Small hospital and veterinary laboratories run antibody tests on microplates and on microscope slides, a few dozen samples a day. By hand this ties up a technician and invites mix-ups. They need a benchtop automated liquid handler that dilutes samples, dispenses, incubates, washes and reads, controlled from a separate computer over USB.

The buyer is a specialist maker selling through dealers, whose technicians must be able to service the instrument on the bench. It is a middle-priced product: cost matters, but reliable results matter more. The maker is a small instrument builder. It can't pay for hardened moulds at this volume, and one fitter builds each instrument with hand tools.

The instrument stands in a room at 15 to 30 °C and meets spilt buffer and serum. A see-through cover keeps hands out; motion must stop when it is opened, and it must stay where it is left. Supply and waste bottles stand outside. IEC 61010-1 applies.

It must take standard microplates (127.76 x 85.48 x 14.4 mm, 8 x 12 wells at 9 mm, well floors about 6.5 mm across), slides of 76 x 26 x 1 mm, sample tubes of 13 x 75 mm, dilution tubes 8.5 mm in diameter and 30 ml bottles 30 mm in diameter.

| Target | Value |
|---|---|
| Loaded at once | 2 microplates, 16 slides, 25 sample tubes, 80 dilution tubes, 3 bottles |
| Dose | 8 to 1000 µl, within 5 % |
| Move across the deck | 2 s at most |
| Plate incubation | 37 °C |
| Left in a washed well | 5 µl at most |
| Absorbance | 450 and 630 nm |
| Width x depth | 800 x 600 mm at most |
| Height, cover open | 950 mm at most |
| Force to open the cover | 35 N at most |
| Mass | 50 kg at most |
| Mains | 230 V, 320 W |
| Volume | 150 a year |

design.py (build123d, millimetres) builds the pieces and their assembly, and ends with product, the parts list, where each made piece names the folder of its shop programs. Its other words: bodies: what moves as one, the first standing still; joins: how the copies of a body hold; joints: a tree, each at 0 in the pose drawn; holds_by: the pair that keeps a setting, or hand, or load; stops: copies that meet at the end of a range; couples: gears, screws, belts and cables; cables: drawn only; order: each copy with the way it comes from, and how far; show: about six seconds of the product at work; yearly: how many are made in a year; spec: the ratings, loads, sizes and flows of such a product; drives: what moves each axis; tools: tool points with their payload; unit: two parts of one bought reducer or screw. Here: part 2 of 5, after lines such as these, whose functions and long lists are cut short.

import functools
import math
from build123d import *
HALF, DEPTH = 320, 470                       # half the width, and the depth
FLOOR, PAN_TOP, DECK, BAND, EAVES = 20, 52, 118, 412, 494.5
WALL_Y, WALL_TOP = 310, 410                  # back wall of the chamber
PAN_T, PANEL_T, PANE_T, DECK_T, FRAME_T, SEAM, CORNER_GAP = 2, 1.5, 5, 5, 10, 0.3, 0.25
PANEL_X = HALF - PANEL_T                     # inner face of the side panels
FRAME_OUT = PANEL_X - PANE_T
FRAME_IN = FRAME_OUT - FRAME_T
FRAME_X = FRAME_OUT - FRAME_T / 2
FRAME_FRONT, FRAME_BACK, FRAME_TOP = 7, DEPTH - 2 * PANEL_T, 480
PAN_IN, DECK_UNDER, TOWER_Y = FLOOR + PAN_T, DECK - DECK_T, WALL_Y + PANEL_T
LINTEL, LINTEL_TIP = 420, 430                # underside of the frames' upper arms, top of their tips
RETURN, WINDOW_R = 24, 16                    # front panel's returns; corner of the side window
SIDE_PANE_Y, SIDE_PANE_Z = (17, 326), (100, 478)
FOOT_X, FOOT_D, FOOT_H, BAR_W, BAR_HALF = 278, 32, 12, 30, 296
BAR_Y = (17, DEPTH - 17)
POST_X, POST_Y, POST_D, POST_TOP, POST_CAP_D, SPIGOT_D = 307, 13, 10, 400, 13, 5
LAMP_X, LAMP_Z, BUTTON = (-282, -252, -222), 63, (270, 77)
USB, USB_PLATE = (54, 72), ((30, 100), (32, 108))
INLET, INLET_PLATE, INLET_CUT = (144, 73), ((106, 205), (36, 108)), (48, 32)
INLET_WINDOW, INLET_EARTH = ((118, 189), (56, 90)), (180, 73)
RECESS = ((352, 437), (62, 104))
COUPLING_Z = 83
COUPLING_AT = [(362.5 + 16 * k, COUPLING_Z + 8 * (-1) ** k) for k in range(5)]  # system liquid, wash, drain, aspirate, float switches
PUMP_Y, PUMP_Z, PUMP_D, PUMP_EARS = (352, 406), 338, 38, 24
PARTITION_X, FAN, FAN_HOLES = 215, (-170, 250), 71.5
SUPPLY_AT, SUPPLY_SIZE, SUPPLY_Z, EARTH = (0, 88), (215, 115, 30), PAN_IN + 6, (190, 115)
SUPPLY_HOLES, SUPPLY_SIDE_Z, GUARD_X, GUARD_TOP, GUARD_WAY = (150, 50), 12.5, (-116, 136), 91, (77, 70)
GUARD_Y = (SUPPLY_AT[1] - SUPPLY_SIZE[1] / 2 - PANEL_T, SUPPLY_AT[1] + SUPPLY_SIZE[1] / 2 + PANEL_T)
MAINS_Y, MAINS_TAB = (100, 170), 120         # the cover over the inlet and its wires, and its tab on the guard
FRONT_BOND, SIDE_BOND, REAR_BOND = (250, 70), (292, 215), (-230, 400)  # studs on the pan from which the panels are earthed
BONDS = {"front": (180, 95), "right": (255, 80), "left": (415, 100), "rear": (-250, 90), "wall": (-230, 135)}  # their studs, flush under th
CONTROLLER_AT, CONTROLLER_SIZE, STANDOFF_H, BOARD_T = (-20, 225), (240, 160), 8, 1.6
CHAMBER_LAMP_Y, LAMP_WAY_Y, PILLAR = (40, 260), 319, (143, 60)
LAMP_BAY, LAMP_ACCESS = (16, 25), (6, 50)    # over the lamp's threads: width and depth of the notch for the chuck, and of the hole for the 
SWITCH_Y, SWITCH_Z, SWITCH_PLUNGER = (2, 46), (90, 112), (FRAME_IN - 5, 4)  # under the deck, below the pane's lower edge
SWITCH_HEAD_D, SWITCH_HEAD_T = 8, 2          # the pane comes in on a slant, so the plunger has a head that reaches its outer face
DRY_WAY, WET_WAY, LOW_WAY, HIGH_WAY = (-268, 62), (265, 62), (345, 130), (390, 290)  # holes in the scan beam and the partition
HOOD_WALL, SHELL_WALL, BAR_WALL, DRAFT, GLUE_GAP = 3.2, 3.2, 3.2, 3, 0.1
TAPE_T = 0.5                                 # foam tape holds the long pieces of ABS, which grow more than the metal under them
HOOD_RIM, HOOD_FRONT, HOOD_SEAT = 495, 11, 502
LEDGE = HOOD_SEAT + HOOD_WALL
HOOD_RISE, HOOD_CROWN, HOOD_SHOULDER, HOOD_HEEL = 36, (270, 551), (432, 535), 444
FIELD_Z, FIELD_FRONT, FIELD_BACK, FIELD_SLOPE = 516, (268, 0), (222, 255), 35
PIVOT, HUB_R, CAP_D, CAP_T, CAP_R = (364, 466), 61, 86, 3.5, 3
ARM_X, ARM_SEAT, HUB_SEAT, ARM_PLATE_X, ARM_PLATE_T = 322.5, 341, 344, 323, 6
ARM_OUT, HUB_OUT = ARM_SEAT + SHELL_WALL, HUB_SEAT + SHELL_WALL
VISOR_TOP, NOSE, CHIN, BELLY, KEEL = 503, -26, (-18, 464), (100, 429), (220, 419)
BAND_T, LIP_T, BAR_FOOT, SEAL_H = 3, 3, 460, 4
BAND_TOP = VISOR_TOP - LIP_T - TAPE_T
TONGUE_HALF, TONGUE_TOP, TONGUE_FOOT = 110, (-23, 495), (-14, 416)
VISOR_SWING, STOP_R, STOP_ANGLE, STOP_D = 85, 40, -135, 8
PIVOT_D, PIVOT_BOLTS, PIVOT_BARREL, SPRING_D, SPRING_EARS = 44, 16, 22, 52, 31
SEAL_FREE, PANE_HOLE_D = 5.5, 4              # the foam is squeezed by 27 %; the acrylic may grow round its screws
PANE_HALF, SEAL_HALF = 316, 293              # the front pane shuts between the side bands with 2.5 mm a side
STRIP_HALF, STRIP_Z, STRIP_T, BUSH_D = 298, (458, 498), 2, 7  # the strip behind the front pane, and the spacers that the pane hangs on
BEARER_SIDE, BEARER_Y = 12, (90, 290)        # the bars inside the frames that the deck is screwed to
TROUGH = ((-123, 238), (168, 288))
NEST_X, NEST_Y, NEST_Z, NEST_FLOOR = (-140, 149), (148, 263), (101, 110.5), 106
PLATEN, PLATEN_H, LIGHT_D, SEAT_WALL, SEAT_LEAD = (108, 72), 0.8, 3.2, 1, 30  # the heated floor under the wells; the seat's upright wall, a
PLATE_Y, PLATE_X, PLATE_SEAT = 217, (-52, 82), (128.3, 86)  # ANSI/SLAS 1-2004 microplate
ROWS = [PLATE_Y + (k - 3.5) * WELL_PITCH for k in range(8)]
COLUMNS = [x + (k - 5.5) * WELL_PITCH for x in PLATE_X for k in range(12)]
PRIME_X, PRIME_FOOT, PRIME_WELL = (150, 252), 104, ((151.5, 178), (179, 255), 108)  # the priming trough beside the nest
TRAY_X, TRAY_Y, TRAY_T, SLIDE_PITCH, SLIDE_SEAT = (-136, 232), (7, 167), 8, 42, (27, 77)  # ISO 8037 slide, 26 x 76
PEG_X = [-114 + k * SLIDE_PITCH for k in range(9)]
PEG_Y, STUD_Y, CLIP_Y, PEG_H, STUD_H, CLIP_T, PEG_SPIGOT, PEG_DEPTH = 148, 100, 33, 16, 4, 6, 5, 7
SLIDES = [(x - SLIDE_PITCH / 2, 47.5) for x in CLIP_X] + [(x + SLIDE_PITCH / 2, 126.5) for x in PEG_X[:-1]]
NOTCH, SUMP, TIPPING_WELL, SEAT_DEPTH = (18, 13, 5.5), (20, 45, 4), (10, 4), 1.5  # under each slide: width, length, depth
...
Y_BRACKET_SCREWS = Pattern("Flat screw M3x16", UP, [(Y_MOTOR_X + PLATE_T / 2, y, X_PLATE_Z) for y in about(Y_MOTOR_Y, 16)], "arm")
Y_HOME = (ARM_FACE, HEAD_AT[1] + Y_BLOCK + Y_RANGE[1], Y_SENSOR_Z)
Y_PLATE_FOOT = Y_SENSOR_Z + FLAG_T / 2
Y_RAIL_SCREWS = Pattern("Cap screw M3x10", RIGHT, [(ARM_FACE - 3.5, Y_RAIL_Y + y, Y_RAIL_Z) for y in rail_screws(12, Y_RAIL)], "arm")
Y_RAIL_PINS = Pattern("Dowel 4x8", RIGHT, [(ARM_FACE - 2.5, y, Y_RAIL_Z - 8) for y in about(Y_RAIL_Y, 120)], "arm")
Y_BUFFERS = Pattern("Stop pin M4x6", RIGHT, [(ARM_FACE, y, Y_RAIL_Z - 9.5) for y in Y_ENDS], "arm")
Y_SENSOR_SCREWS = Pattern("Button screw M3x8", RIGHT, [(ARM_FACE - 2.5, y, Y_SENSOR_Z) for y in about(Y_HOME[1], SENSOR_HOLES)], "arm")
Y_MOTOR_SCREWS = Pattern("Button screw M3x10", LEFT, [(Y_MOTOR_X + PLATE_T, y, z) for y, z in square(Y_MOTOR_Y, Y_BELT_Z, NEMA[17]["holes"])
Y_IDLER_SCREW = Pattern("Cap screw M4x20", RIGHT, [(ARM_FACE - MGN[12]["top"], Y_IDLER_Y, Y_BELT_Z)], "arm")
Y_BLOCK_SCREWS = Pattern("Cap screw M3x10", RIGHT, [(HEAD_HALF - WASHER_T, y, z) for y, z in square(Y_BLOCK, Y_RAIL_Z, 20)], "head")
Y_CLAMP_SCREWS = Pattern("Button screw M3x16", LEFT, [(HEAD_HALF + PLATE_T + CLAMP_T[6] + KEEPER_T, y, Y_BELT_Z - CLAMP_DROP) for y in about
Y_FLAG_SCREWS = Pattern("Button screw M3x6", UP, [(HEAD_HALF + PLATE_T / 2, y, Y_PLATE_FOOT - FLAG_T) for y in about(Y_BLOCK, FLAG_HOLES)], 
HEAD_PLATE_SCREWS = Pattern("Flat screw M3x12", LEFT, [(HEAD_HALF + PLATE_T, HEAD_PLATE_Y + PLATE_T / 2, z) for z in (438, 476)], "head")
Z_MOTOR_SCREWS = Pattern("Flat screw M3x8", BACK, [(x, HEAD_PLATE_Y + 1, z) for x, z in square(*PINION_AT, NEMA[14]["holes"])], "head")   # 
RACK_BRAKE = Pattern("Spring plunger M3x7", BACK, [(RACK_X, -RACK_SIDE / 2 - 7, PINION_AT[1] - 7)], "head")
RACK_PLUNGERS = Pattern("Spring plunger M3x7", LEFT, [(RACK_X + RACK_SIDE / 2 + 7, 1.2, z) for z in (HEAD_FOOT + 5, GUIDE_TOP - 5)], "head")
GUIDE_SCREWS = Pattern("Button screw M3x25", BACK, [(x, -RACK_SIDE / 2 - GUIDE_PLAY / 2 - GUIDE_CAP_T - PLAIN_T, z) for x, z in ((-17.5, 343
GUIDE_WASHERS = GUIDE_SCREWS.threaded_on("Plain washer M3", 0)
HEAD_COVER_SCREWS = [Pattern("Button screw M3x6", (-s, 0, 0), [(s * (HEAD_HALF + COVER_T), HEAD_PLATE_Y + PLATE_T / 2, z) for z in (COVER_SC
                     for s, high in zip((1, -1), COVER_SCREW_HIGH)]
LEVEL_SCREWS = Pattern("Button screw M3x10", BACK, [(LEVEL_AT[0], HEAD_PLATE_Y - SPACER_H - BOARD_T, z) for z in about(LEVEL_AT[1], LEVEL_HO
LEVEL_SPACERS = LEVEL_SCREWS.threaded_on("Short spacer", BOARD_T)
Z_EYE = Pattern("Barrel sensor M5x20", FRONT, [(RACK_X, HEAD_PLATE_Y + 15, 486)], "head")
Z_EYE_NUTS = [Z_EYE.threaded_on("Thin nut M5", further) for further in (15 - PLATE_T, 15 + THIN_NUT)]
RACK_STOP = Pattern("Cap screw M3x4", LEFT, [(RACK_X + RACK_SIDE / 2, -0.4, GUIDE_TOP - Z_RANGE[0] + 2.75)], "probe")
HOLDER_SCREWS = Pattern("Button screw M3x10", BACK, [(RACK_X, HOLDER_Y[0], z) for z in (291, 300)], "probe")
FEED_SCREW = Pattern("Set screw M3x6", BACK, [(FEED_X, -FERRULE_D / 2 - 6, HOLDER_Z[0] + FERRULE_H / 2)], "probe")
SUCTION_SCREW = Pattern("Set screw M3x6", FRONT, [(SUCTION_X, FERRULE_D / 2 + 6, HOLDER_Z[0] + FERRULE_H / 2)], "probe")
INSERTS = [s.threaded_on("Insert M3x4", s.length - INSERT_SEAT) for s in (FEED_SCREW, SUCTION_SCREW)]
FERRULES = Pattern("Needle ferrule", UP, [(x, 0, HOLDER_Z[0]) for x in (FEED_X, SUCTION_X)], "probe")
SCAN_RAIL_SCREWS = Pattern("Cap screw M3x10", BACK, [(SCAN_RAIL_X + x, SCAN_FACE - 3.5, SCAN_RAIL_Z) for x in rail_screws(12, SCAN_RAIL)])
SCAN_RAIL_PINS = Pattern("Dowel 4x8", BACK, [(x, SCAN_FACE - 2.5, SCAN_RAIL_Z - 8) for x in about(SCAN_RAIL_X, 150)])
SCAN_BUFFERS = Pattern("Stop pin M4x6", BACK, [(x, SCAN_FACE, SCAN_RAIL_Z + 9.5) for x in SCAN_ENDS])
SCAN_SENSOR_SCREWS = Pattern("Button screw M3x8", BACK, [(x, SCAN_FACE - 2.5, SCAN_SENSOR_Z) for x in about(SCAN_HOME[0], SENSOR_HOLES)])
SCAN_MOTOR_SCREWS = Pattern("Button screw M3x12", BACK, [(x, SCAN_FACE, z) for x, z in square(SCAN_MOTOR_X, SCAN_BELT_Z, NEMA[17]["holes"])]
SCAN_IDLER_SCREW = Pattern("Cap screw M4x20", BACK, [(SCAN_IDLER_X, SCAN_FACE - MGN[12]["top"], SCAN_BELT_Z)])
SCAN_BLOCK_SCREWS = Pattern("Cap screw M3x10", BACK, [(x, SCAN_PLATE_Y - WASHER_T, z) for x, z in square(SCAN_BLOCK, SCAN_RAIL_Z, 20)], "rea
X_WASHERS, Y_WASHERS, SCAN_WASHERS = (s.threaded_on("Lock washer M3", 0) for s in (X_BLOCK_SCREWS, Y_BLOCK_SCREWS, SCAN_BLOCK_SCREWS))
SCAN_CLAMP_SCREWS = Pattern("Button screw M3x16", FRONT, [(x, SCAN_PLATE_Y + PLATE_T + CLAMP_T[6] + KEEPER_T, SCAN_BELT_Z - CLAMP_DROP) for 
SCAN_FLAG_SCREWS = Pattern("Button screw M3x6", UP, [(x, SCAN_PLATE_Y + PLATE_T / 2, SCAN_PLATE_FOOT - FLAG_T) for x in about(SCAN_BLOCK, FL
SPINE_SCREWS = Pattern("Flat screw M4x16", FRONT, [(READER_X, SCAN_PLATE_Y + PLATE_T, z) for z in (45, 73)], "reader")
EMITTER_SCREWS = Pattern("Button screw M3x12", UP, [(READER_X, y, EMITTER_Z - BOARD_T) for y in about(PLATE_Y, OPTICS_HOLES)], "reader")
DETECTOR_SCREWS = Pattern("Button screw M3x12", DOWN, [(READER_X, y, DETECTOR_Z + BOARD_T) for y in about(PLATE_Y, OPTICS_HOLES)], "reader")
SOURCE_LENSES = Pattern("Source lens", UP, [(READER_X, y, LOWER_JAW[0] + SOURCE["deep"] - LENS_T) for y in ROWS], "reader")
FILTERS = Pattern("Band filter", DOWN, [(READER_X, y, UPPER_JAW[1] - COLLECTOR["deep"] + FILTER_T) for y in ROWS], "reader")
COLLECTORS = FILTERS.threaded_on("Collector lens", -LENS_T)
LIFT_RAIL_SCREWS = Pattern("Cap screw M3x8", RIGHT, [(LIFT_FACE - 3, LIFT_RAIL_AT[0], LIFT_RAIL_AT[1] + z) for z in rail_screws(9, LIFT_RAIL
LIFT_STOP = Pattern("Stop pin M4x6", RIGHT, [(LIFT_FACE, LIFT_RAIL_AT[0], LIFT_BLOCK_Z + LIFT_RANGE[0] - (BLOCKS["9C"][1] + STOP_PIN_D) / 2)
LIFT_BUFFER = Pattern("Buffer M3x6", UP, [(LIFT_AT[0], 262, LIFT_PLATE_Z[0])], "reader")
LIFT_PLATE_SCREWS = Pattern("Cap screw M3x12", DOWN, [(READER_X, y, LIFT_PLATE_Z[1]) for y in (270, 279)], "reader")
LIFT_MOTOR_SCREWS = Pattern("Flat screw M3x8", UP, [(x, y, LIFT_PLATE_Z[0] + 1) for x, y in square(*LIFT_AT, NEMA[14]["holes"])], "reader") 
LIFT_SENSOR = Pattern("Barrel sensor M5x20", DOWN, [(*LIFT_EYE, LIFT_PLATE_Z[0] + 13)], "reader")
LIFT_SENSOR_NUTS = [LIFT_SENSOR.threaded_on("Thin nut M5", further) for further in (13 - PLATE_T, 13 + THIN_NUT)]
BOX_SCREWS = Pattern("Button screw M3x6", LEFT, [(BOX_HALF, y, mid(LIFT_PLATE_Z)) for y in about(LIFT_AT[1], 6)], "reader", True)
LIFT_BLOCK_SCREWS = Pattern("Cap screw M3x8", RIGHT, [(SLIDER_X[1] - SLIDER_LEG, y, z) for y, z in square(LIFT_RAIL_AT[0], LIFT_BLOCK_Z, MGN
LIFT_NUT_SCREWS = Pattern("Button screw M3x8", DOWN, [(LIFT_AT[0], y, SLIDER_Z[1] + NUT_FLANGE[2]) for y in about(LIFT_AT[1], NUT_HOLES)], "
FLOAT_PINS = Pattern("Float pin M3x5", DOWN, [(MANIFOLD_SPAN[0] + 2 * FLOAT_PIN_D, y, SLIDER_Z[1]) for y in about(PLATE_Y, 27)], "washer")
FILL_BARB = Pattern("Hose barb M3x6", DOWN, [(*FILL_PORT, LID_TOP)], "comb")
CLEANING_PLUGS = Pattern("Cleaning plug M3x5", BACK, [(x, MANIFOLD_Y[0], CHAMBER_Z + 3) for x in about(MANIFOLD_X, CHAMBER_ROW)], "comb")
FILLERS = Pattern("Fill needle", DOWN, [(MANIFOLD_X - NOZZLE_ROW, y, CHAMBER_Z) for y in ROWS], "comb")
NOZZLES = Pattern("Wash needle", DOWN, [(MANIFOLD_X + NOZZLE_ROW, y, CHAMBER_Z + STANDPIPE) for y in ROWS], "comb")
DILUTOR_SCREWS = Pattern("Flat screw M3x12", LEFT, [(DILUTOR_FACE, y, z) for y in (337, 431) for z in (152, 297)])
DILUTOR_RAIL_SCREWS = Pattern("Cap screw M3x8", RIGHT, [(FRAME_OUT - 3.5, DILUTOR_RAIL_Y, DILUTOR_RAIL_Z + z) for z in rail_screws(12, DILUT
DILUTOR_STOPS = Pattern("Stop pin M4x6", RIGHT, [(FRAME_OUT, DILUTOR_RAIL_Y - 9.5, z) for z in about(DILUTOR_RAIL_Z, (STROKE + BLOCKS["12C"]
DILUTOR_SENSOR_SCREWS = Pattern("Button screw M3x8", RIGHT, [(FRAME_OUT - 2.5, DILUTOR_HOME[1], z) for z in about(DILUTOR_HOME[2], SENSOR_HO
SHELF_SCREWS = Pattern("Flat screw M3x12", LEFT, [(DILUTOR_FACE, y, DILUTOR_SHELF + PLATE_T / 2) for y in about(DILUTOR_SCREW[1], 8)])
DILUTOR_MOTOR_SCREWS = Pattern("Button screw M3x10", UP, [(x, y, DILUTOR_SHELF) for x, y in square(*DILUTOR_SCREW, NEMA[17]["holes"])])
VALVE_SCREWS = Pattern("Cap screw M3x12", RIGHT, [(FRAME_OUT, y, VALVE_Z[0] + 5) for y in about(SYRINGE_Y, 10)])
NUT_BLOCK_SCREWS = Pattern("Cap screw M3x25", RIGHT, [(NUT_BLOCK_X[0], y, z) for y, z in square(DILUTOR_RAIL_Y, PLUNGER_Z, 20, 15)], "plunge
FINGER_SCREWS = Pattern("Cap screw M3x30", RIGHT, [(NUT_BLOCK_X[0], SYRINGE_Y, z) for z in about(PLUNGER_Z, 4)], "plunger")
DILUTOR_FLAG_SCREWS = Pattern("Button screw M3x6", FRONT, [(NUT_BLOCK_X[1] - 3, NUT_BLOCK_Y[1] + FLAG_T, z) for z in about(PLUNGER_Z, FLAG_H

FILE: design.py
KNOB_SCREW = Pattern("Cap screw M3x12", UP, [(SYRINGE_X, SYRINGE_Y, KNOB_Z - 7)], "plunger")
SYRINGE_GUARD_SCREWS = Pattern("Button screw M3x6", LEFT, [(DILUTOR_FACE + SYRINGE_GUARD_T, y, z) for y, z in square(SYRINGE_Y, 195, 30, 90)])
SYRINGE_NUT_Z = PLUNGER_Z - NUT_BLOCK_H / 2
SYRINGE_NUT_SCREWS = Pattern("Button screw M3x10", UP, [(DILUTOR_SCREW[0], y, SYRINGE_NUT_Z - NUT_FLANGE[2]) for y in about(DILUTOR_SCREW[1], NUT_HOLES)], "plunger")

TIES = {                                     # clips at both ends of each moving loop, on the cups' hoses and on the mains wires: body, middle of the eye, way off the face, way from screw to eye
    "x fixed": ("frame", (25, LOOP_Y, LOOP_TRAY_Z + TIE_R), UP, FRONT),
    "x moving": ("arm", (10, LOOP_Y, X_PLATE_Z - TIE_R), DOWN, FRONT),
    "y fixed": ("arm", (ARM_FACE + BEAM_T + TIE_R, 275, 437), RIGHT, BACK),
    "y moving": ("head", (12, HEAD_PLATE_Y + PLATE_T + TIE_R, 397), BACK, DOWN),
    "scan fixed": ("frame", (47, 186, SHELF_Z + TIE_R), UP, BACK),
    "scan moving": ("reader", (READER_X, SPINE_Y - TIE_R, 52), FRONT, DOWN),
    "hoses": ("frame", (-60, 163, SHELF_Z + TIE_R), UP, FRONT),
    "mains": ("frame", (112, 125, GUARD_TOP - PANEL_T - TIE_R), DOWN, BACK)}
TIE_SCREWS = {name: Pattern("Button screw M3x6", against(off), [Vector(eye) - Vector(off) * (TIE_R - TIE_TAB) - Vector(aside) * TIE_REACH], on) for name, (on, eye, off, aside) in TIES.items()}
TIE_NUTS = {name: TIE_SCREWS[name].threaded_on("Clinch nut M3", TIE_TAB + PANEL_T) for name in ("x fixed", "scan fixed", "hoses", "mains")}


# ================================================================ cabinet
def make_base_pan():
    zone = 2 * PAN_T
    with BuildPart() as pan:
        extrude(folded(at_y(DEPTH - zone), [(-HALF, PAN_TOP), (-HALF, FLOOR), (HALF, FLOOR), (HALF, PAN_TOP)], PAN_T), DEPTH - 2 * zone, dir=FRONT)
        extrude(folded(at_x(zone - HALF), [(0, PAN_TOP), (0, FLOOR), (DEPTH, FLOOR), (DEPTH, PAN_TOP)], PAN_T), 2 * (HALF - zone), dir=RIGHT)
        for y in (0, DEPTH - PAN_T):                      # the long flanges run on to close the corners
            block((-HALF, HALF), (y, y + PAN_T), (FLOOR + zone + 1, PAN_TOP))
        for x in (-HALF, HALF - PAN_T):
            block((x, x + PAN_T), (PAN_T + CORNER_GAP, DEPTH - PAN_T - CORNER_GAP), (FLOOR + zone + 1, PAN_TOP))
        with BuildSketch(at_z(FLOOR)):                    # air inlet
            with Locations(*[(x, 105) for x in range(-282, -186, 12)]):
                SlotOverall(70, 4, rotation=90)
            discs([EARTH, FRONT_BOND, SIDE_BOND, REAR_BOND], 4, Mode.ADD)
            discs([DRAIN], DRAIN_D + 0.5, Mode.ADD)
        extrude(amount=PAN_T, mode=CUT)
        clearance(BAR_SCREWS, PAN_SCREWS, SUPPLY_SCREWS, PILLAR_FEET, PARTITION_FEET, ASPIRATOR_SCREWS)
    return pan.part


def make_foot_bar():
    with BuildPart() as bar:
        block(about(0, BAR_HALF), about(BAR_Y[0], BAR_W / 2), (FOOT_H, FLOOR))
        tapped_through(FEET, BAR_SCREWS)
    return bar.part


def side_frame(side):
    """C-shaped upright: carries deck, beams, pivot and hood."""
    with BuildPart() as frame:
        with BuildSketch(at_x(side * FRAME_X)) as outline:
            Polygon((FRAME_FRONT, PAN_IN), (FRAME_BACK - 3, PAN_IN), (FRAME_BACK, PAN_IN + 3), (FRAME_BACK, FRAME_TOP), (POST_Y + 8, FRAME_TOP),
                    (POST_Y + 8, LINTEL_TIP), (FRAME_FRONT, LINTEL_TIP), (FRAME_FRONT, LINTEL), (TOWER_Y, LINTEL), (TOWER_Y, DECK_UNDER),
                    (FRAME_FRONT, DECK_UNDER), align=None)
            discs([PIVOT], PIVOT_D + 10, Mode.ADD)
            if side > 0:
                rect(*DILUTOR_WINDOW, 2, CUT)
                rect(*RECESS, 4, CUT)
                rect(*INLET_WINDOW, 2, CUT)
                discs([USB], 32)
                discs([BONDS["right"]], 24)
                discs([(y, PUMP_Z) for y in PUMP_Y], PUMP_D + 1)
            else:
                rect((342, 440), (60, 355), 15, CUT)
                rect((45, 270), (48, 88), 15, CUT)
                rect((WALL_Y - 10, LAMP_WAY_Y + 5), (WALL_TOP, LINTEL), 4, CUT)   # the lamp's wires pass over the back wall here
                for y in CHAMBER_LAMP_Y:
                    rect(about(y, LAMP_BAY[0] / 2), about(FRAME_TOP, LAMP_BAY[1]), 4, CUT)
        extrude(amount=FRAME_T / 2, both=True)
        clearance(X_BEAM_SCREWS, SCAN_BEAM_SCREWS, POST_SCREWS, PIVOT_SCREWS)
        for pins in X_BEAM_PINS + SCAN_BEAM_PINS:
            holes(pins, pins.d + DOWEL_FIT, start=-FRAME_T / 2)
        holes(STOP_PINS, STOP_D - DOWEL_FIT, STOP_PINS.length + 5)
        tapped_through(FRONT_SCREWS, SIDE_SCREWS, SIDE_BAND_SCREWS, BEARER_SCREWS, X_BUFFERS, RIGHT_EARTH if side > 0 else LEFT_EARTH)
        tapped_blind(PAN_SCREWS, WALL_SCREWS, REAR_SCREWS, HOOD_PILLARS)
        if side > 0:
            tapped_through(DILUTOR_SCREWS, PUMP_SCREWS, COUPLING_SCREWS, SWITCH_SCREWS)
        else:
            tapped_through(LAMP_SCREWS)
            rods(LAMP_SCREWS.on_level(FRAME_TOP), DOWN, LAMP_ACCESS[0], LAMP_ACCESS[1], CUT)   # the lamp's threads are cut from above
            drill_point_at(LAMP_SCREWS.on_level(FRAME_TOP - LAMP_ACCESS[1]), DOWN, LAMP_ACCESS[0])
    return frame.part


def make_right_frame():
    return side_frame(1)


def make_left_frame():
    return side_frame(-1)


def make_front_panel():
    with BuildPart() as panel:
        extrude(folded(at_z(PAN_TOP + SEAM), [(-HALF, RETURN), (-HALF, 0), (HALF, 0), (HALF, RETURN)], PANEL_T), DECK - PAN_TOP - SEAM, dir=UP)
        rods([(x, 0, LAMP_Z) for x in LAMP_X], BACK, 6.1, PANEL_T, CUT)
        rods([(BUTTON[0], 0, BUTTON[1])], BACK, 25.3, PANEL_T, CUT)
        rods([(BONDS["front"][0], 0, BONDS["front"][1])], BACK, 4, PANEL_T, CUT)
        clearance(FRONT_SCREWS)
    return panel.part


def side_panel(side):
    back, foot = DEPTH - PANEL_T, PAN_TOP + SEAM
    line = [(side * HALF, RETURN + SEAM), (side * HALF, back), (side * (HALF - 22), back)][::side]
    with BuildPart() as panel:
        extrude(folded(at_z(foot), line, PANEL_T), EAVES - foot, dir=UP)
        with BuildSketch(at_x(side * HALF)):
            rect((-50, WALL_Y), (DECK, EAVES + 50), WINDOW_R)
            discs([PIVOT], PIVOT_D + 3, Mode.ADD)
            discs([polar(PIVOT, STOP_R, STOP_ANGLE)], STOP_D + 2, Mode.ADD)
            discs([BONDS["right" if side > 0 else "left"]], 4, Mode.ADD)
            if side > 0:
                rect(about(mid(DILUTOR_Y), 53), about(mid(DILUTOR_Z), 88.5), 5)
                rect(*RECESS, 4)
                rect(*INLET_WINDOW, 2)
                discs([USB], 31, Mode.ADD)
                discs([(y, PUMP_Z) for y in PUMP_Y], PUMP_D + 4, Mode.ADD)
        extrude(amount=PANEL_T, both=True, mode=CUT)
        clearance(SIDE_SCREWS, REAR_SCREWS)
        if side > 0:
            for nuts in PLATE_NUTS:
                holes(nuts, 4.2, PANEL_T, -PANEL_T)
    return panel.part


def make_right_panel():
    return side_panel(1)


def make_left_panel():
    return side_panel(-1)


def make_rear_panel():
    """Fan grille and vents."""
    with BuildPart() as panel:
        with BuildSketch(at_y(DEPTH)):
            rect(about(0, HALF - 2), (PAN_TOP + SEAM, EAVES), 2)
            for k in range(-4, 5):
                slots([(FAN[0], FAN[1] + 8 * k)], 2 * round(math.sqrt(38 ** 2 - (8 * k) ** 2)), 4)
            slots([(x, z) for x in (20, 120) for z in range(170, 300, 12)], 80, 4)
            discs([BONDS["rear"]], 4)
        extrude(amount=PANEL_T)
        clearance(REAR_SCREWS, FAN_SCREWS)
    return panel.part


def make_back_wall():
    with BuildPart() as wall:
        with BuildSketch(at_y(TOWER_Y)):
            rect(about(0, FRAME_OUT - SEAM), (DECK, WALL_TOP))
            discs([BONDS["wall"]], 4)
        extrude(amount=PANEL_T)
        clearance(WALL_SCREWS, CORNER_SCREWS)
        for standoffs in (STANDOFFS, LOOP_TRAY_STANDOFFS):
            holes(standoffs, 4.2)
    return wall.part


def make_partition():
    """Keeps the liquids from the electronics."""
    with BuildPart() as sheet:
        outer = PARTITION_X + PANEL_T
        extrude(folded(at_y(430), [(outer - 24, PAN_IN), (outer, PAN_IN), (outer, X_BEAM_Z[0]), (outer - 24, X_BEAM_Z[0])], PANEL_T), 112, dir=FRONT)
        with BuildSketch(at_x(outer)):
            rect((300, 356), (320, 400), 6)
            discs([LOW_WAY, HIGH_WAY], 20, Mode.ADD)
        extrude(amount=-30, mode=CUT)
        clearance(PARTITION_HEADS, SELECTOR_SCREWS)
        holes(PARTITION_NUTS, 5.4, PANEL_T, -PANEL_T)
    return sheet.part

def make_supply_guard():
    """Box over the supply, vented only to the front; its right end leads into the mains cover."""
    (left, right), (front, back), t, zone, way = GUARD_X, GUARD_Y, PANEL_T, 2 * PANEL_T, MAINS_Y[0] - SEAM
    wall = (PAN_IN, GUARD_TOP - zone - 1)
    with BuildPart() as guard:
        extrude(folded(at_x(left + zone), [(back, PAN_IN), (back, GUARD_TOP), (front, GUARD_TOP), (front, PAN_IN)], t), right - left - 2 * zone, dir=RIGHT)
        extrude(folded(at_y(back - zone), [(left + 20, GUARD_TOP), (left, GUARD_TOP), (left, PAN_IN)], t), back - front - 2 * zone, dir=FRONT)
        extrude(folded(at_y(way), [(right, PAN_IN), (right, GUARD_TOP), (right - 20, GUARD_TOP)], t), way - front - zone, dir=FRONT)
        for y in (front, back - t):                       # the walls run on to close the corners
            block(GUARD_X, (y, y + t), wall)
        block((left, left + t), (front + t + CORNER_GAP, back - t - CORNER_GAP), wall)
        block((right - t, right), (front + t + CORNER_GAP, way), wall)
        with BuildSketch(at_y(front + t)):
            with Locations(*[(x, 71) for x in range(-104, 72, 7)]):
                SlotOverall(24, 3, rotation=90)
        extrude(amount=t, mode=CUT)
        rods([(left, *GUARD_WAY)], RIGHT, 20, t, CUT)
        clearance(GUARD_SCREWS)
        for nuts in (TIE_NUTS["mains"], MAINS_NUTS, SCAN_SHELF_NUTS):
            holes(nuts, 4.2, t, -t)
    return guard.part


def make_mains_cover():
    """Shuts the inlet's terminals and the mains wires in, from the supply's guard to the right frame."""
    (front, back), left, top, t, zone = MAINS_Y, GUARD_X[1] + SEAM, GUARD_TOP + PANEL_T, PANEL_T, 2 * PANEL_T
    wall = (PAN_IN, top - zone - 1)
    with BuildPart() as cover:
        extrude(folded(at_x(left + zone), [(back, PAN_IN), (back, top), (front, top), (front, PAN_IN)], t), FRAME_IN - SEAM - left - zone, dir=RIGHT)
        extrude(folded(at_y(back - zone), [(left + 20, top), (left, top), (left, PAN_IN)], t), back - zone - GUARD_Y[1], dir=FRONT)
        for y in (front, back - t):                       # the walls run on to close the corners
            block((left, left + zone), (y, y + t), wall)
        block((left, left + t), (GUARD_Y[1], back - t - CORNER_GAP), wall)
        block((MAINS_TAB, left + zone), (front + zone, GUARD_Y[1] - zone), (GUARD_TOP, top))
        clearance(MAINS_SCREWS)
    return cover.part


def make_scan_shelf():
    """The scan loop and the cups' hoses lie on it, clear of the drip tray."""
    (half, top), under = SHELF_FLANGE, SHELF_Z - PANEL_T
    with BuildPart() as shelf:
        extrude(folded(at_x(-half), [(GUARD_Y[1], top), (GUARD_Y[1], under), (SHELF_Y[1], under)], PANEL_T), 2 * half, dir=RIGHT)
        with BuildSketch(at_z(under)):
            rect(SHELF_X, SHELF_Y, 4)
        extrude(amount=PANEL_T)
        rods([(x, y, under) for x in range(-130, 190, 50) for y in (205, 240)], UP, 8, PANEL_T, CUT)   # spills run through
        clearance(SCAN_SHELF_SCREWS)
        for name in ("scan fixed", "hoses"):
            holes(TIE_NUTS[name], 4.2, PANEL_T, -PANEL_T)
    return shelf.part


def make_loop_tray():
    """The X loop's lower run lies on it."""
    face, under = WALL_Y + STANDOFF_H, LOOP_TRAY_Z - PANEL_T
    with BuildPart() as tray:
        extrude(folded(at_x(LOOP_TRAY_X[0]), [(face, under + 23), (face, under), (face + 29, under)], PANEL_T), LOOP_TRAY_X[1] - LOOP_TRAY_X[0], dir=RIGHT)
        clearance(LOOP_TRAY_SCREWS)
        holes(TIE_NUTS["x fixed"], 4.2, PANEL_T, -PANEL_T)
    return tray.part


def make_usb_plate():
    with BuildPart() as plate:
        with BuildSketch(at_x(HALF)):
            rect(*USB_PLATE, 3)
            discs([USB], 24.2)
        extrude(amount=PANEL_T)
        clearance(USB_PLATE_SCREWS)
    return plate.part


def make_inlet_plate():
    with BuildPart() as plate:
        with BuildSketch(at_x(HALF)):
            rect(*INLET_PLATE, 3)
            rect(about(INLET[0], INLET_CUT[0] / 2), about(INLET[1], INLET_CUT[1] / 2), mode=CUT)
            discs([INLET_EARTH], 4)
        extrude(amount=PANEL_T)
        clearance(INLET_PLATE_SCREWS)
    return plate.part


def make_coupling_plate():
    with BuildPart() as plate:
        with BuildSketch(at_x(FRAME_IN - PANEL_T)):
            rect(about(mid(RECESS[0]), 56), about(COUPLING_Z, 27), 3)
            discs(COUPLING_AT, 8.3)
        extrude(amount=PANEL_T)
        clearance(COUPLING_SCREWS)
    return plate.part


def make_side_pane():
    with BuildPart() as pane:
        with BuildSketch(at_x(FRAME_OUT)):
            rect(SIDE_PANE_Y, SIDE_PANE_Z)
        extrude(amount=PANE_T)
        for screws in (SIDE_SCREWS, SIDE_BAND_SCREWS):
            holes(screws, PANE_HOLE_D)
    return pane.part


def make_side_edging():
    """Guards the pane's edge; the front pane swings past it."""
    with BuildPart() as edging:
        block((FRAME_OUT, PANEL_X), (PANE_T + 1, SIDE_PANE_Y[0]), (DECK, BAND))
    return edging.part


def make_side_band():
    with BuildPart() as band:
        with BuildSketch(at_x(PANEL_X)):
            rect((1.5, WALL_Y - SEAM), (BAND, EAVES))
        extrude(amount=PANEL_T)
        clearance(SIDE_BAND_SCREWS)
    return band.part


def make_post():
    r, s, top = POST_D / 2, SPIGOT_D / 2 - 0.025, POST_TOP - DECK
    with BuildPart() as post:
        turned((0, -4), (s - 0.4, -4), (s, -3.6), (s, 0), (r, 0), (r, top - 0.4), (r - 0.4, top), (1.5, top), (1.5, top - 6.5), (1.25, top - 6.5), (1.25, top - 8), (0, top - 8.75))
    return post.part


def sleeve(d, bore, length):
    """Hangs from z = 0, as a screw's shank does."""
    with BuildPart() as ring:
        barrel(d, (-length, 0))
        chamfer(ring.edges().filter_by(GeomType.CIRCLE), 0.3)
        barrel(bore, (-length, 0), CUT)
    return ring.part


def make_post_cap():
    return sleeve(POST_CAP_D, CLEAR[3], LINTEL - POST_TOP)


def make_short_spacer():
    return sleeve(6.5, 3.2, SPACER_H)


def make_nest_spacer():
    return sleeve(6.5, 3.2, DECK_UNDER - NEST_Z[1])


def make_supply_spacer():
    """Holds the supply clear of the pan's floor."""
    return sleeve(10, CLEAR[4], SUPPLY_Z - PAN_IN)


def make_panel_spacer():
    return sleeve(BUSH_D, 3.2, PANE_T)


def make_rack_spacer():
    return sleeve(7, 3.2, RACK_GAP)


# ================================================================ hood and visor
@functools.cache
def hood_form(inset):
    """The hood's outside; with an inset, the tool that it is drawn over."""
    low = HOOD_RIM - 20
    with BuildSketch() as side:
        with BuildLine():
            Polyline((HOOD_HEEL, LEDGE), (DEPTH - 0.5, LEDGE), (DEPTH + 1, low), (HOOD_FRONT - 1, low), (HOOD_FRONT + 0.5, LEDGE), (HOOD_RISE, LEDGE))
            ThreePointArc((HOOD_RISE, LEDGE), HOOD_CROWN, HOOD_SHOULDER)
            Line(HOOD_SHOULDER, (HOOD_HEEL, LEDGE))
        make_face()
        round_off(side, 20, (HOOD_RISE, LEDGE))
        round_off(side, 14, HOOD_SHOULDER)
        round_off(side, 4, (HOOD_HEEL, LEDGE))
        round_off(side, 8, (DEPTH, LEDGE), (HOOD_FRONT, LEDGE))
        if inset:
            offset(amount=-inset)
    with BuildPart() as field:
        with BuildSketch(at_z(FIELD_Z - inset)):
            Polygon((-FIELD_FRONT[0], FIELD_FRONT[1]), FIELD_FRONT, FIELD_BACK, (-FIELD_BACK[0], FIELD_BACK[1]), align=None)
            if inset:
                offset(amount=inset * math.tan(math.radians(45 - FIELD_SLOPE / 2)), kind=Kind.INTERSECTION)
        extrude(amount=60, taper=-FIELD_SLOPE)
        fillet([e for e in field.edges() if e.center().Z < FIELD_Z + 50 and e.center().Y > HOOD_RISE], 8 + inset)
    with BuildPart() as hood:
        extrude(Plane.YZ * side.sketch, amount=HALF + 5, both=True)
        for s in (1, -1):
            split(bisect_by=Plane((s * (HALF - inset), 0, HOOD_RIM), z_dir=(-s, 0, -math.tan(math.radians(DRAFT)))))
        fillet([e for e in hood.edges() if abs(e.center().X) > FRAME_IN and e.center().Z > low + 5], 7 - inset)
        add(field.part, mode=CUT)
        crown = max((f for f in hood.faces() if f.inner_wires()), key=lambda f: f.area)
        fillet(crown.inner_wires()[0].edges(), 8 - inset)
    return hood.part


def make_hood():
    with BuildPart() as hood:
        add(hood_form(0))
        add(hood_form(HOOD_WALL), mode=CUT)
        split(bisect_by=at_z(HOOD_RIM))
        clearance(HOOD_SCREWS)
    return hood.part


@functools.cache
def arm_form(inset):
    """Right arm of the visor with its hub; with an inset, the tool."""
    root = ARM_X - 5
    with BuildPart() as arm:
        with BuildSketch(at_x(root)) as outline:
            with BuildLine():
                Polyline(KEEL, (PIVOT[0], KEEL[1]), (PIVOT[0], VISOR_TOP), (NOSE, VISOR_TOP), CHIN)
                ThreePointArc(CHIN, BELLY, KEEL)
            make_face()
            round_off(outline, 12, (NOSE, VISOR_TOP), (PIVOT[0], VISOR_TOP), (PIVOT[0], KEEL[1]))
            round_off(outline, 22, CHIN)
            round_off(outline, 200, KEEL)
            if inset:
                offset(amount=-inset)
        extrude(amount=ARM_OUT - root - inset, taper=DRAFT)
        fillet(arm.faces().sort_by(Axis.X)[-1].edges(), 8 - inset)
    with BuildPart() as hub:
        with BuildSketch(at_x(root)):
            discs([PIVOT], 2 * (HUB_R - inset), Mode.ADD)
        extrude(amount=HUB_OUT - root - inset, taper=DRAFT)
        fillet(hub.faces().sort_by(Axis.X)[-1].edges(), 6.5 - inset)
        add(arm.part)
    return hub.part


@functools.cache
def make_right_arm_shell():
    with BuildPart() as shell:
        add(arm_form(0))
        add(arm_form(SHELL_WALL), mode=CUT)
        split(bisect_by=at_x(ARM_X))
        holes(CAP_SCREWS, CLEAR[3])
        clearance(NOSE_SCREWS)
    return shell.part


def make_left_arm_shell():
    with BuildPart() as shell:
        add(mirror(make_right_arm_shell(), Plane.YZ, mode=Mode.PRIVATE))
    return shell.part


@functools.cache
def bar_form(inset):
    """Front bar of the visor with its handle tongue; with an inset, the tool."""
    root, rise = 10, math.tan(math.radians(DRAFT))
    with BuildPart() as tongue:
        with BuildSketch(at_x(0)) as section:
            Polygon(TONGUE_TOP, TONGUE_FOOT, (root, TONGUE_FOOT[1] - 3), (root, TONGUE_TOP[1] + 3), align=None)
            round_off(section, 8, TONGUE_TOP, TONGUE_FOOT)
            if inset:
                offset(amount=-inset)
        extrude(amount=TONGUE_HALF + 5, both=True)
        for s in (1, -1):
            split(bisect_by=Plane((s * (TONGUE_HALF - inset), -BAND_T, 0), z_dir=(-s, 2 * rise, 0)))
        fillet([e for e in tongue.edges() if abs(e.center().X) > TONGUE_HALF - 10 and e.center().Y < 3], 6 - inset)
    with BuildPart() as bar:
        with BuildSketch(at_x(0)) as section:
            Polygon((NOSE, VISOR_TOP - 1), CHIN, (root, BAR_FOOT - 3.5), (root, VISOR_TOP + 0.5), align=None)
            round_off(section, 11, (NOSE, VISOR_TOP))
            round_off(section, 16, CHIN)
            if inset:
                offset(amount=-inset)
        extrude(amount=HALF + 15, both=True)
        add(tongue.part)
    return bar.part


def make_visor_bar():
    with BuildPart() as bar:
        add(bar_form(0))
        add(bar_form(BAR_WALL), mode=CUT)
        block(about(0, ARM_X - SEAM), (NOSE - 10, -BAND_T - TAPE_T), (BAND, VISOR_TOP + 10), Mode.INTERSECT)
    return bar.part


def make_visor_lip():
    with BuildPart() as lip:
        block(about(0, ARM_X - SEAM), (GLUE_GAP - BAND_T - TAPE_T, HOOD_FRONT - 2), (VISOR_TOP - LIP_T, VISOR_TOP))
    return lip.part


def make_front_band():
    with BuildPart() as band:
        with BuildSketch(at_y(0)) as outline:
            rect(about(0, HALF), (BAND, BAND_TOP))
            rect(about(0, ARM_PLATE_X + ARM_PLATE_T + 2), (468, 497), 2)   # ears inside the arms
            round_off(outline, 4, (-HALF, 468), (HALF, 468))
        extrude(amount=BAND_T)
        clearance(BAND_SCREWS)
        tapped_through(PANE_SCREWS)
    return band.part


def make_front_pane():
    """Hangs on ten spacers; the middle two centre it, and it may grow round the others."""
    spots = [(x, z) for (x, _, z), _ in PANE_SCREWS.axes]
    with BuildPart() as pane:
        with BuildSketch(at_y(PANE_T)):
            rect(about(0, PANE_HALF), (DECK + SEAL_H, BAND_TOP))
            discs([s for s in spots if s[0]], BUSH_D + 1)
            discs([s for s in spots if not s[0]], BUSH_D + 0.1)
        extrude(amount=PANE_T)
    return pane.part


def make_pane_strip():
    """Holds the pane against the band; its screws draw it onto the spacers, not onto the acrylic."""
    with BuildPart() as strip:
        with BuildSketch(at_y(PANE_T + STRIP_T)):
            rect(about(0, STRIP_HALF), STRIP_Z, 3)
        extrude(amount=STRIP_T)
        clearance(PANE_SCREWS)
    return strip.part


def make_front_seal():
    with BuildPart() as seal:
        block(about(0, SEAL_HALF), (0, PANE_T), (DECK + SEAL_H - SEAL_FREE, DECK + SEAL_H))
    return seal.part


def make_arm_plate():
    """Carries the pane from the pivot, inside the arm's shell."""
    with BuildPart() as plate:
        with BuildSketch(at_x(ARM_PLATE_X)):
            Polygon((0, 468), (180, 440), (PIVOT[0], 440), (PIVOT[0], 497), (0, 497), align=None)
            discs([PIVOT], 2 * (STOP_R + 11), Mode.ADD)
            discs([PIVOT], PIVOT_BARREL + 0.5)
            slots([(215, 468)], 150, 26)
            with BuildLine(mode=Mode.PRIVATE) as swing:
                CenterArc(PIVOT, STOP_R, STOP_ANGLE - 3, VISOR_SWING + 2.7)
            SlotArc(swing.edge(), STOP_D + 0.4, mode=CUT)
        extrude(amount=ARM_PLATE_T)
        clearance(ARM_PLATE_SCREWS)
        tapped_through(CAP_PILLARS, NOSE_PILLARS, SPRING_SCREWS)
        tapped_blind(BAND_SCREWS)
    return plate.part


def make_hub_cap():
    with BuildPart() as cap:
        barrel(CAP_D, (0, CAP_T))
        fillet(cap.edges().filter_by(GeomType.CIRCLE).sort_by(Axis.Z)[-1], CAP_R)
        with Locations((0, 0, CAP_T)), PolarLocations(30, 2):
            CounterSinkHole(CLEAR[3] / 2, 3.36, counter_sink_angle=90)
    return cap.part


# ================================================================ deck and what stands on it
def make_deck():
    with BuildPart() as deck:
        with BuildSketch(at_z(DECK_UNDER)):
            rect(about(0, FRAME_OUT - SEAM), (PANEL_T + SEAM, TOWER_Y - SEAM))
            rect(*TROUGH, 4, CUT)
            for x in BAY_X:
                rect(about(x, BAY_W / 2 + 1), (BAY_Y, PLATE_Y), 4, CUT)
            rect(about(SWITCH_PLUNGER[0], SWITCH_HEAD_D / 2 + 1), (-5, SWITCH_PLUNGER[1] + SWITCH_HEAD_D / 2 + 1), 2, CUT)
            discs([(x, POST_Y) for x in about(0, POST_X)], SPIGOT_D)
            discs(CUPS, CUP_SPIGOT + 0.3)
        extrude(amount=DECK_T)
        clearance(DECK_SCREWS, NEST_SCREWS, PRIME_SCREWS, PILLAR_HEADS)
        tapped_through(DECK_EARTH)
        for pins in (TRAY_PINS, DILUTION_PINS, SAMPLE_PINS, NEST_DOWELS):
            holes(pins, pins.d - DOWEL_FIT)
    return deck.part


def make_deck_bearer():
    """Set flush with the frame's lower arm; the deck lies on both. The same piece serves left and right."""
    with BuildPart() as bar:
        block((FRAME_IN - BEARER_SIDE, FRAME_IN), BEARER_Y, (DECK_UNDER - BEARER_SIDE, DECK_UNDER))
        clearance(BEARER_SCREWS)
        tapped_through(DECK_SCREWS)
    return bar.part


def make_deck_pillar():
    high = DECK_UNDER - PAN_IN
    with BuildPart() as pillar:
        turned((0, 12), (1.65, 11), (1.65, 9.5), (2, 9.5), (2, 0), (5.5, 0), (6, 0.5), (6, high - 0.5), (5.5, high),
               (2, high), (2, high - 9.5), (1.65, high - 9.5), (1.65, high - 11), (0, high - 12))
    return pillar.part


def under_plates(size, radius, z):
    with BuildSketch(at_z(z)) as outlines:
        with Locations(*[(x, PLATE_Y) for x in PLATE_X]):
            RectangleRounded(*size, radius)
    return outlines.sketch


def make_plate_nest():
    """Heated floor for two microplates, which incubate under sealing film. A platen rises inside each skirt to just under the wells; the reader's light passes through it."""
    seat, platen, rim = NEST_FLOOR + SEAT_WALL, NEST_FLOOR + PLATEN_H, NEST_Z[1]
    hole, slot = [spot[:2] for spot, _ in NEST_DOWELS.axes]
    with BuildPart() as nest:
        with BuildSketch(at_z(NEST_Z[0])):
            rect(NEST_X, NEST_Y, 4)
            discs([hole], NEST_DOWELS.d + DOWEL_FIT)
            slots([slot], 7, NEST_DOWELS.d + DOWEL_FIT)   # the nest grows as it warms
        extrude(amount=rim - NEST_Z[0])
        extrude(under_plates(PLATE_SEAT, 2.5, NEST_FLOOR), rim - NEST_FLOOR, mode=CUT)
        extrude(under_plates(PLATE_SEAT, 2.5, seat), rim - seat, taper=-SEAT_LEAD, mode=CUT)
        extrude(under_plates(PLATEN, 3, NEST_FLOOR), PLATEN_H)
        rods([(x, y, platen) for x in COLUMNS for y in ROWS], DOWN, LIGHT_D, platen - NEST_Z[0], CUT)
        tapped_through(NEST_SCREWS)
    return nest.part


def make_prime_trough():
    """Closes the trough beside the nest. The comb primes into its well and sucks it dry; the reader takes its air blank through the holes."""
    *well, floor = PRIME_WELL
    with BuildPart() as trough:
        with BuildSketch(at_z(PRIME_FOOT)):
            rect(PRIME_X, NEST_Y, 4)
            discs([(SCAN_AT + SCAN_RANGE[1] + READER_X, y) for y in ROWS], LIGHT_D)
        extrude(amount=DECK_UNDER - PRIME_FOOT)
        with BuildSketch(at_z(floor)):
            rect(*well, 6)
        extrude(amount=DECK_UNDER - floor, mode=CUT)
        tapped_through(PRIME_SCREWS)
    return trough.part


@functools.cache
def drip_form(inset):
    """The tray's outside; with an inset, the tool."""
    top = DRIP_Z[1] + 5
    with BuildPart() as tray:
        with BuildSketch(at_z(top)) as outline:
            Polygon(*DRIP_TRAY, align=None)
            round_off(outline, 10, *DRIP_TRAY)
            if inset:
                offset(amount=-inset)
        extrude(amount=DRIP_Z[0] + inset - top, taper=5)
        fillet(tray.faces().sort_by(Axis.Z)[0].edges(), 5 - inset)
    return tray.part


def make_drip_tray():
    """Takes what is spilt in the trough or leaks from cups and hoses, and drains through the pan."""
    with BuildPart() as tray:
        add(drip_form(0))
        add(drip_form(DRIP_WALL), mode=CUT)
        split(bisect_by=at_z(DRIP_Z[1]), keep=Keep.BOTTOM)
        rods([(*DRAIN, DRIP_Z[0])], UP, DRAIN_D + 0.2, DRIP_WALL, CUT)
    return tray.part


def slide_pockets():
    """Outlines and depths. Pressed at its inner end a slide tips up; a finger gets under its outer end; between them a sump takes the overflow."""
    wide, half = SLIDE_SEAT[0], SLIDE_SEAT[1] / 2
    kinds = {"seats": (wide, (-half, half), 1.6, SEAT_DEPTH), "tipping wells": (wide, (-half, TIPPING_WELL[0] - half), 1.6, TIPPING_WELL[1]),
             "sumps": (SUMP[0], about(-1, SUMP[1] / 2), 6, SUMP[2]), "finger notches": (NOTCH[0], (half - NOTCH[1], half + 8), 6, NOTCH[2])}
    pockets = {}
    for name, (width, outward, radius, depth) in kinds.items():
        with BuildSketch(at_z(DECK + TRAY_T)) as outlines:
            for x, y in SLIDES:
                rect(about(x, width / 2), [y + math.copysign(1, y - mid(TRAY_Y)) * v for v in outward], radius)
        pockets[name] = outlines.sketch, depth
    return pockets


def make_slide_tray():
    hole, slot = [spot[:2] for spot, _ in TRAY_PINS.axes]
    with BuildPart() as tray:
        with BuildSketch(at_z(DECK)):
            rect(TRAY_X, TRAY_Y, 4)
            for x in BAY_X:
                rect(about(x, BAY_W / 2), (BAY_Y, PLATE_Y), 6, CUT)
            discs([(x, y) for x in PEG_X for y in (PEG_Y, STUD_Y)], PEG_SPIGOT)
            discs([hole], 4.2)
            slots([slot], 7, 4.2)                         # the acetal grows more than the deck
        extrude(amount=TRAY_T)
        for outlines, depth in slide_pockets().values():
            extrude(outlines, -depth, mode=CUT)
        lead_in([(*hole, DECK)], UP, 4.2, 1.9)
        clearance(CLIP_SCREWS)
    return tray.part


def peg(d, high):
    """Its spigot is knurled."""
    s = PEG_SPIGOT / 2 + 0.04
    with BuildPart() as pin:
        turned((0, -PEG_DEPTH), (s - 0.4, -PEG_DEPTH), (s, 0.7 - PEG_DEPTH), (s, 0), (d / 2, 0), (d / 2, high), (0, high))
        fillet(pin.edges().filter_by(GeomType.CIRCLE).sort_by(Axis.Z)[-1], 1.5)
    return pin.part


def make_tray_peg():
    return peg(6, PEG_H)


def make_tray_stud():
    return peg(7, STUD_H)


def make_tray_clip():
    with BuildPart() as clip:
        with BuildSketch(at_x(0)) as outline:
            Polygon((-4, 0), (4, 0), (4, PEG_H - 4), (20, PEG_H - 4), (20, PEG_H), (-4, PEG_H), align=None)
            round_off(outline, 3, (-4, PEG_H), (4, PEG_H - 4))
            round_off(outline, 1.5, (20, PEG_H), (20, PEG_H - 4))
        extrude(amount=CLIP_T / 2, both=True)
        barrel(3, (0, 9), CUT)
        barrel(2.5, (9, 10), CUT)
        with Locations((0, 0, 10)):
            Cone(1.25, 0, 0.75, align=LOW, mode=CUT)
    return clip.part


def rack_base(rack, screws, pins):
    with BuildPart() as base:
        with BuildSketch(at_z(DECK)):
            with Locations(rack["at"]):
                RectangleRounded(*rack["size"], 4)
        extrude(amount=RACK_BASE_T)
        tapped_through(screws)
        holes(pins, 4.3, 12, -6)
        lead_in(pins.on_level(DECK), UP, 4.3, 1.85)
    return base.part


def rack_plate(rack):
    with BuildPart() as plate:
        with BuildSketch():
            RectangleRounded(*rack["size"], 4)
            with Locations((rack["shift"], 0)), GridLocations(rack["pitch"], rack["pitch"], *rack["count"]):
                Circle(rack["d"] / 2, mode=CUT)
            if rack["bottles"]:
                discs(rack["bottles"], BOTTLE_D)
            discs(square(0, 0, rack["size"][0] - 11, rack["size"][1] - 11), CLEAR[3])
        extrude(amount=RACK_T)
    return plate.part


def make_dilution_rack_base():
    return rack_base(DILUTION_RACK, DILUTION_SCREWS, DILUTION_PINS)


def make_sample_rack_base():
    return rack_base(SAMPLE_RACK, SAMPLE_SCREWS, SAMPLE_PINS)


def make_dilution_rack_plate():
    return rack_plate(DILUTION_RACK)


def make_sample_rack_plate():
    return rack_plate(SAMPLE_RACK)


def make_cup_basin():
    """Stands round both cups: the rinse cup flows over into it, and the waste cup drains it."""
    with BuildPart() as basin:
        with BuildSketch(at_z(DECK)):
            rect(*BASIN, 4 + BASIN_WALL)
            discs(CUPS, CUP_SPIGOT)
        extrude(amount=BASIN_H)
        with BuildSketch(at_z(BASIN_FLOOR)):
            rect(*[(low + BASIN_WALL, high - BASIN_WALL) for low, high in BASIN], 4)
        extrude(amount=BASIN_H, mode=CUT)
    return basin.part


def cup_blank():
    """Stands on z = 0, pressed into the basin's floor; its well reaches under the deck."""
    tight, free, r, well = CUP_SPIGOT / 2 + 0.04, CUP_SPIGOT / 2 - 0.1, CUP_D / 2, CUP_WELL / 2
    seat, floor, end = DECK - BASIN_FLOOR, CUP_WELL_Z - BASIN_FLOOR, CUP_BARB_Z - BASIN_FLOOR
    with BuildPart() as cup:
        turned((1, end), (1.5, end), (2, end + 2), (2, floor - 3), (free - 0.5, floor - 3), (free, floor - 2), (free, seat), (tight, seat + 0.5), (tight, 0), (r, 0),
               (r, CUP_H - 0.5), (r - 0.5, CUP_H), (well, CUP_H), (well, floor), (1, floor - 1.35))
    return cup.part


def make_rinse_cup():
    """Fed from below. An E-clip under the deck holds it and the basin down."""
    d, wide = CUP_GROOVE
    with BuildPart() as cup:
        add(cup_blank())
        with BuildSketch(at_z(DECK_UNDER - BASIN_FLOOR)):
            Circle(CUP_SPIGOT)
            Circle(d / 2, mode=CUT)
        extrude(amount=-wide, mode=CUT)
    return cup.part


def make_waste_cup():
    """The basin drains into it through a cross hole."""
    with BuildPart() as cup:
        add(make_rinse_cup())
        rods([(0, -CUP_D, CUP_WEIR / 2 + 0.6)], BACK, CUP_WEIR, 2 * CUP_D, CUT)
    return cup.part


def make_corner_block():
    with BuildPart() as corner:
        with BuildSketch(at_x(CORNER_BLOCK[0][0])) as outline:
            rect(*CORNER_BLOCK[1:])
            round_off(outline, 6, (CORNER_BLOCK[1][0], CORNER_BLOCK[2][1]))
        extrude(amount=CORNER_BLOCK[0][1] - CORNER_BLOCK[0][0])
        tapped_blind(CORNER_SCREWS)
    return corner.part


# ================================================================ X and Y axes
def make_x_beam():
    with BuildPart() as beam:
        block(about(0, FRAME_IN), X_BEAM_Y, X_BEAM_Z)
        tapped_blind(X_BEAM_SCREWS, X_RAIL_SCREWS, X_SENSOR_SCREWS, X_MOTOR_PLATE_SCREWS, X_IDLER_PLATE_SCREWS, PARTITION_HEADS)
        reamed_blind(*X_BEAM_PINS, X_RAIL_PINS)
    return beam.part


def make_x_motor_plate():
    with BuildPart() as plate:
        with BuildSketch(at_y(X_MOTOR_Y)):
            rect(about(X_MOTOR_X, 28.5), (X_BEAM_Z[0], X_BELT_Z + 28.5), 3)
            discs([(X_MOTOR_X, X_BELT_Z)], NEMA[23]["pilot"] + 0.1)
        extrude(amount=PLATE_T)
        lead_in([(X_MOTOR_X, X_MOTOR_Y, X_BELT_Z)], FRONT, NEMA[23]["pilot"] + 0.1)
        clearance(X_MOTOR_PLATE_SCREWS)
        tapped_through(X_MOTOR_SCREWS)
    return plate.part


def make_x_idler_plate():
    with BuildPart() as plate:
        with BuildSketch(at_y(X_MOTOR_Y)) as outline:
            corners = [(X_IDLER_X - 35, X_BEAM_Z[0]), (X_IDLER_X + 12, X_BEAM_Z[0]), (X_IDLER_X + 12, X_BELT_Z + 10), (X_IDLER_X - 10, X_BELT_Z + 10), (X_IDLER_X - 35, X_BEAM_Z[1])]
            Polygon(*corners, align=None)
            round_off(outline, 4, *corners)
            slots([(x, z) for (x, _, z), _ in X_IDLER_PLATE_SCREWS.axes], CLEAR[4] + 6, CLEAR[4])   # tensions the belt
        extrude(amount=PLATE_T)
        tapped_through(X_IDLER_SCREW)
    return plate.part


def make_x_carriage():
    with BuildPart() as plate:
        with BuildSketch(at_z(X_PLATE_Z)):
            rect(about(0, X_PLATE_HALF), X_PLATE_Y, 3)
            discs([LOOP_WAY], LOOP_WAY_D)                 # the cable loop comes up here
        extrude(amount=BEAM_T)
        clearance(X_BLOCK_SCREWS, ARM_SCREWS, Y_BRACKET_SCREWS)
        holes(ARM_DOWELS, ARM_DOWELS.d + DOWEL_FIT, start=-3)
        tapped_through(TIE_SCREWS["x moving"])
        tapped_blind(X_CLAMP_SCREWS, X_FLAG_SCREWS)
    return plate.part

def make_y_arm():
    with BuildPart() as arm:
        with BuildSketch(at_x(ARM_FACE)) as outline:
            Polygon((ARM_Y[0], Y_RAIL_Z - 16), (250, X_PLATE_TOP), (ARM_Y[1], X_PLATE_TOP), (ARM_Y[1], ARM_HEEL[1]), ARM_HEEL,
                    (ARM_HEEL[0] - 30, ARM_TOP), (ARM_Y[0], ARM_TOP), align=None)
            round_off(outline, 6, ARM_HEEL, (ARM_HEEL[0] - 30, ARM_TOP), (ARM_Y[0], ARM_TOP), (ARM_Y[0], Y_RAIL_Z - 16), (ARM_Y[1], ARM_HEEL[1]))
            slots([(y, 477) for y in (90, 170, 250)], 68, 20)
            discs([Y_HOME[1:]], BEAM_T)
        extrude(amount=BEAM_T)
        tapped_through(Y_RAIL_SCREWS, Y_BUFFERS, Y_SENSOR_SCREWS, Y_IDLER_SCREW, TIE_SCREWS["y fixed"])
        tapped_blind(ARM_SCREWS)
        reamed_blind(ARM_DOWELS)
        holes(Y_RAIL_PINS, Y_RAIL_PINS.d - DOWEL_FIT, 12)
    return arm.part


def motor_slots(at):
    """NEMA 17 face, slotted to tension the belt."""
    slots([at], NEMA[17]["pilot"] + 3.5, NEMA[17]["pilot"] + 0.5)
    slots(square(*at, NEMA[17]["holes"]), CLEAR[3] + 3, CLEAR[3])


def make_y_motor_plate():
    with BuildPart() as plate:
        with BuildSketch(at_x(Y_MOTOR_X)) as outline:
            rect(about(Y_MOTOR_Y, 23), (X_PLATE_TOP, Y_BELT_Z + 21))
            round_off(outline, 4, (Y_MOTOR_Y - 23, Y_BELT_Z + 21), (Y_MOTOR_Y + 23, Y_BELT_Z + 21))
            motor_slots((Y_MOTOR_Y, Y_BELT_Z))
        extrude(amount=PLATE_T)
        tapped_blind(Y_BRACKET_SCREWS)
    return plate.part


def belt_clamp(width):
    """The belt's two ends are pressed sideways into the toothed slot, and the keeper goes over them. Origin on the carriage, between the screws."""
    t = CLAMP_T[width]
    with BuildPart() as clamp:
        with BuildSketch(at_x(0)) as section:
            rect(CLAMP_SPAN, (0, t))
            round_off(section, KEEPER_T + 0.2, (CLAMP_SPAN[1], t))
        extrude(amount=CLAMP_HALF, both=True)
        with BuildSketch(at_z(1.5)):
            rect(about(0, CLAMP_HALF + 1), (CLAMP_BACK, CLAMP_BACK + BELT_T))
            for x in range(1 - CLAMP_HALF, CLAMP_HALF, 2):
                rect(about(x, 0.6), (CLAMP_BACK, CLAMP_BACK + BELT_T + 0.7))
        extrude(amount=t, mode=CUT)
        rods([(x, 0, 0) for x in about(0, CLAMP_HOLES)], UP, CLEAR[3], t, CUT)
    return clamp.part


def make_x_belt_clamp():
    return belt_clamp(9)


def make_belt_clamp():
    return belt_clamp(6)


def make_clamp_keeper():
    """Shuts the clamp's slot; its lip backs the toothed jaw, so that the belt can't spread it."""
    lip = CLAMP_SPAN[1] + KEEPER_T
    with BuildPart() as keeper:
        extrude(folded(at_x(-CLAMP_HALF), [(lip, -5.5), (lip, KEEPER_T), (CLAMP_SPAN[0], KEEPER_T)], KEEPER_T), 2 * CLAMP_HALF, dir=RIGHT)
        rods([(x, 0, 0) for x in about(0, CLAMP_HOLES)], UP, CLEAR[3], KEEPER_T, CUT)
    return keeper.part


def make_home_flag(reach=FLAG_REACH):
    with BuildPart() as flag:
        with BuildSketch():
            rect(about(0, 8), (-3, reach), 1)
            discs([(x, 0) for x in about(0, FLAG_HOLES)], 3.2)
        extrude(amount=FLAG_T)
    return flag.part


def make_x_home_flag():
    """Reaches from the carriage down past the guide blocks to the sensor on the beam."""
    return make_home_flag(X_FLAG_REACH)


# ================================================================ head and probe
def make_y_carriage():
    with BuildPart() as plate:
        with BuildSketch(at_x(HEAD_HALF)):
            rect((HEAD_PLATE_Y - 3, Y_BLOCK + 16), (Y_PLATE_FOOT, Y_BELT_Z - 2), 2)
        extrude(amount=PLATE_T)
        clearance(Y_BLOCK_SCREWS, HEAD_PLATE_SCREWS)
        tapped_through(Y_CLAMP_SCREWS)
        tapped_blind(Y_FLAG_SCREWS)
    return plate.part


def make_head_plate():
    with BuildPart() as plate:
        with BuildSketch(at_y(HEAD_PLATE_Y + PLATE_T)):
            rect(about(0, HEAD_HALF), (HEAD_FOOT, HEAD_PLATE_TOP), 2)
            discs([PINION_AT], NEMA[14]["pilot"] + 0.1)
            discs([(LEVEL_AT[0], HEAD_WAY)], 16)          # wires
        extrude(amount=PLATE_T)
        lead_in([(PINION_AT[0], HEAD_PLATE_Y + PLATE_T, PINION_AT[1])], FRONT, NEMA[14]["pilot"] + 0.1)
        clearance(Z_MOTOR_SCREWS, Z_EYE)
        tapped_through(GUIDE_SCREWS, LEVEL_SCREWS, TIE_SCREWS["y moving"])
        tapped_blind(HEAD_PLATE_SCREWS, *HEAD_COVER_SCREWS)
    return plate.part


def guide_outline():
    rect((-HEAD_HALF + 0.5, HEAD_HALF - 0.5), (HEAD_FOOT, GUIDE_TOP), 2)
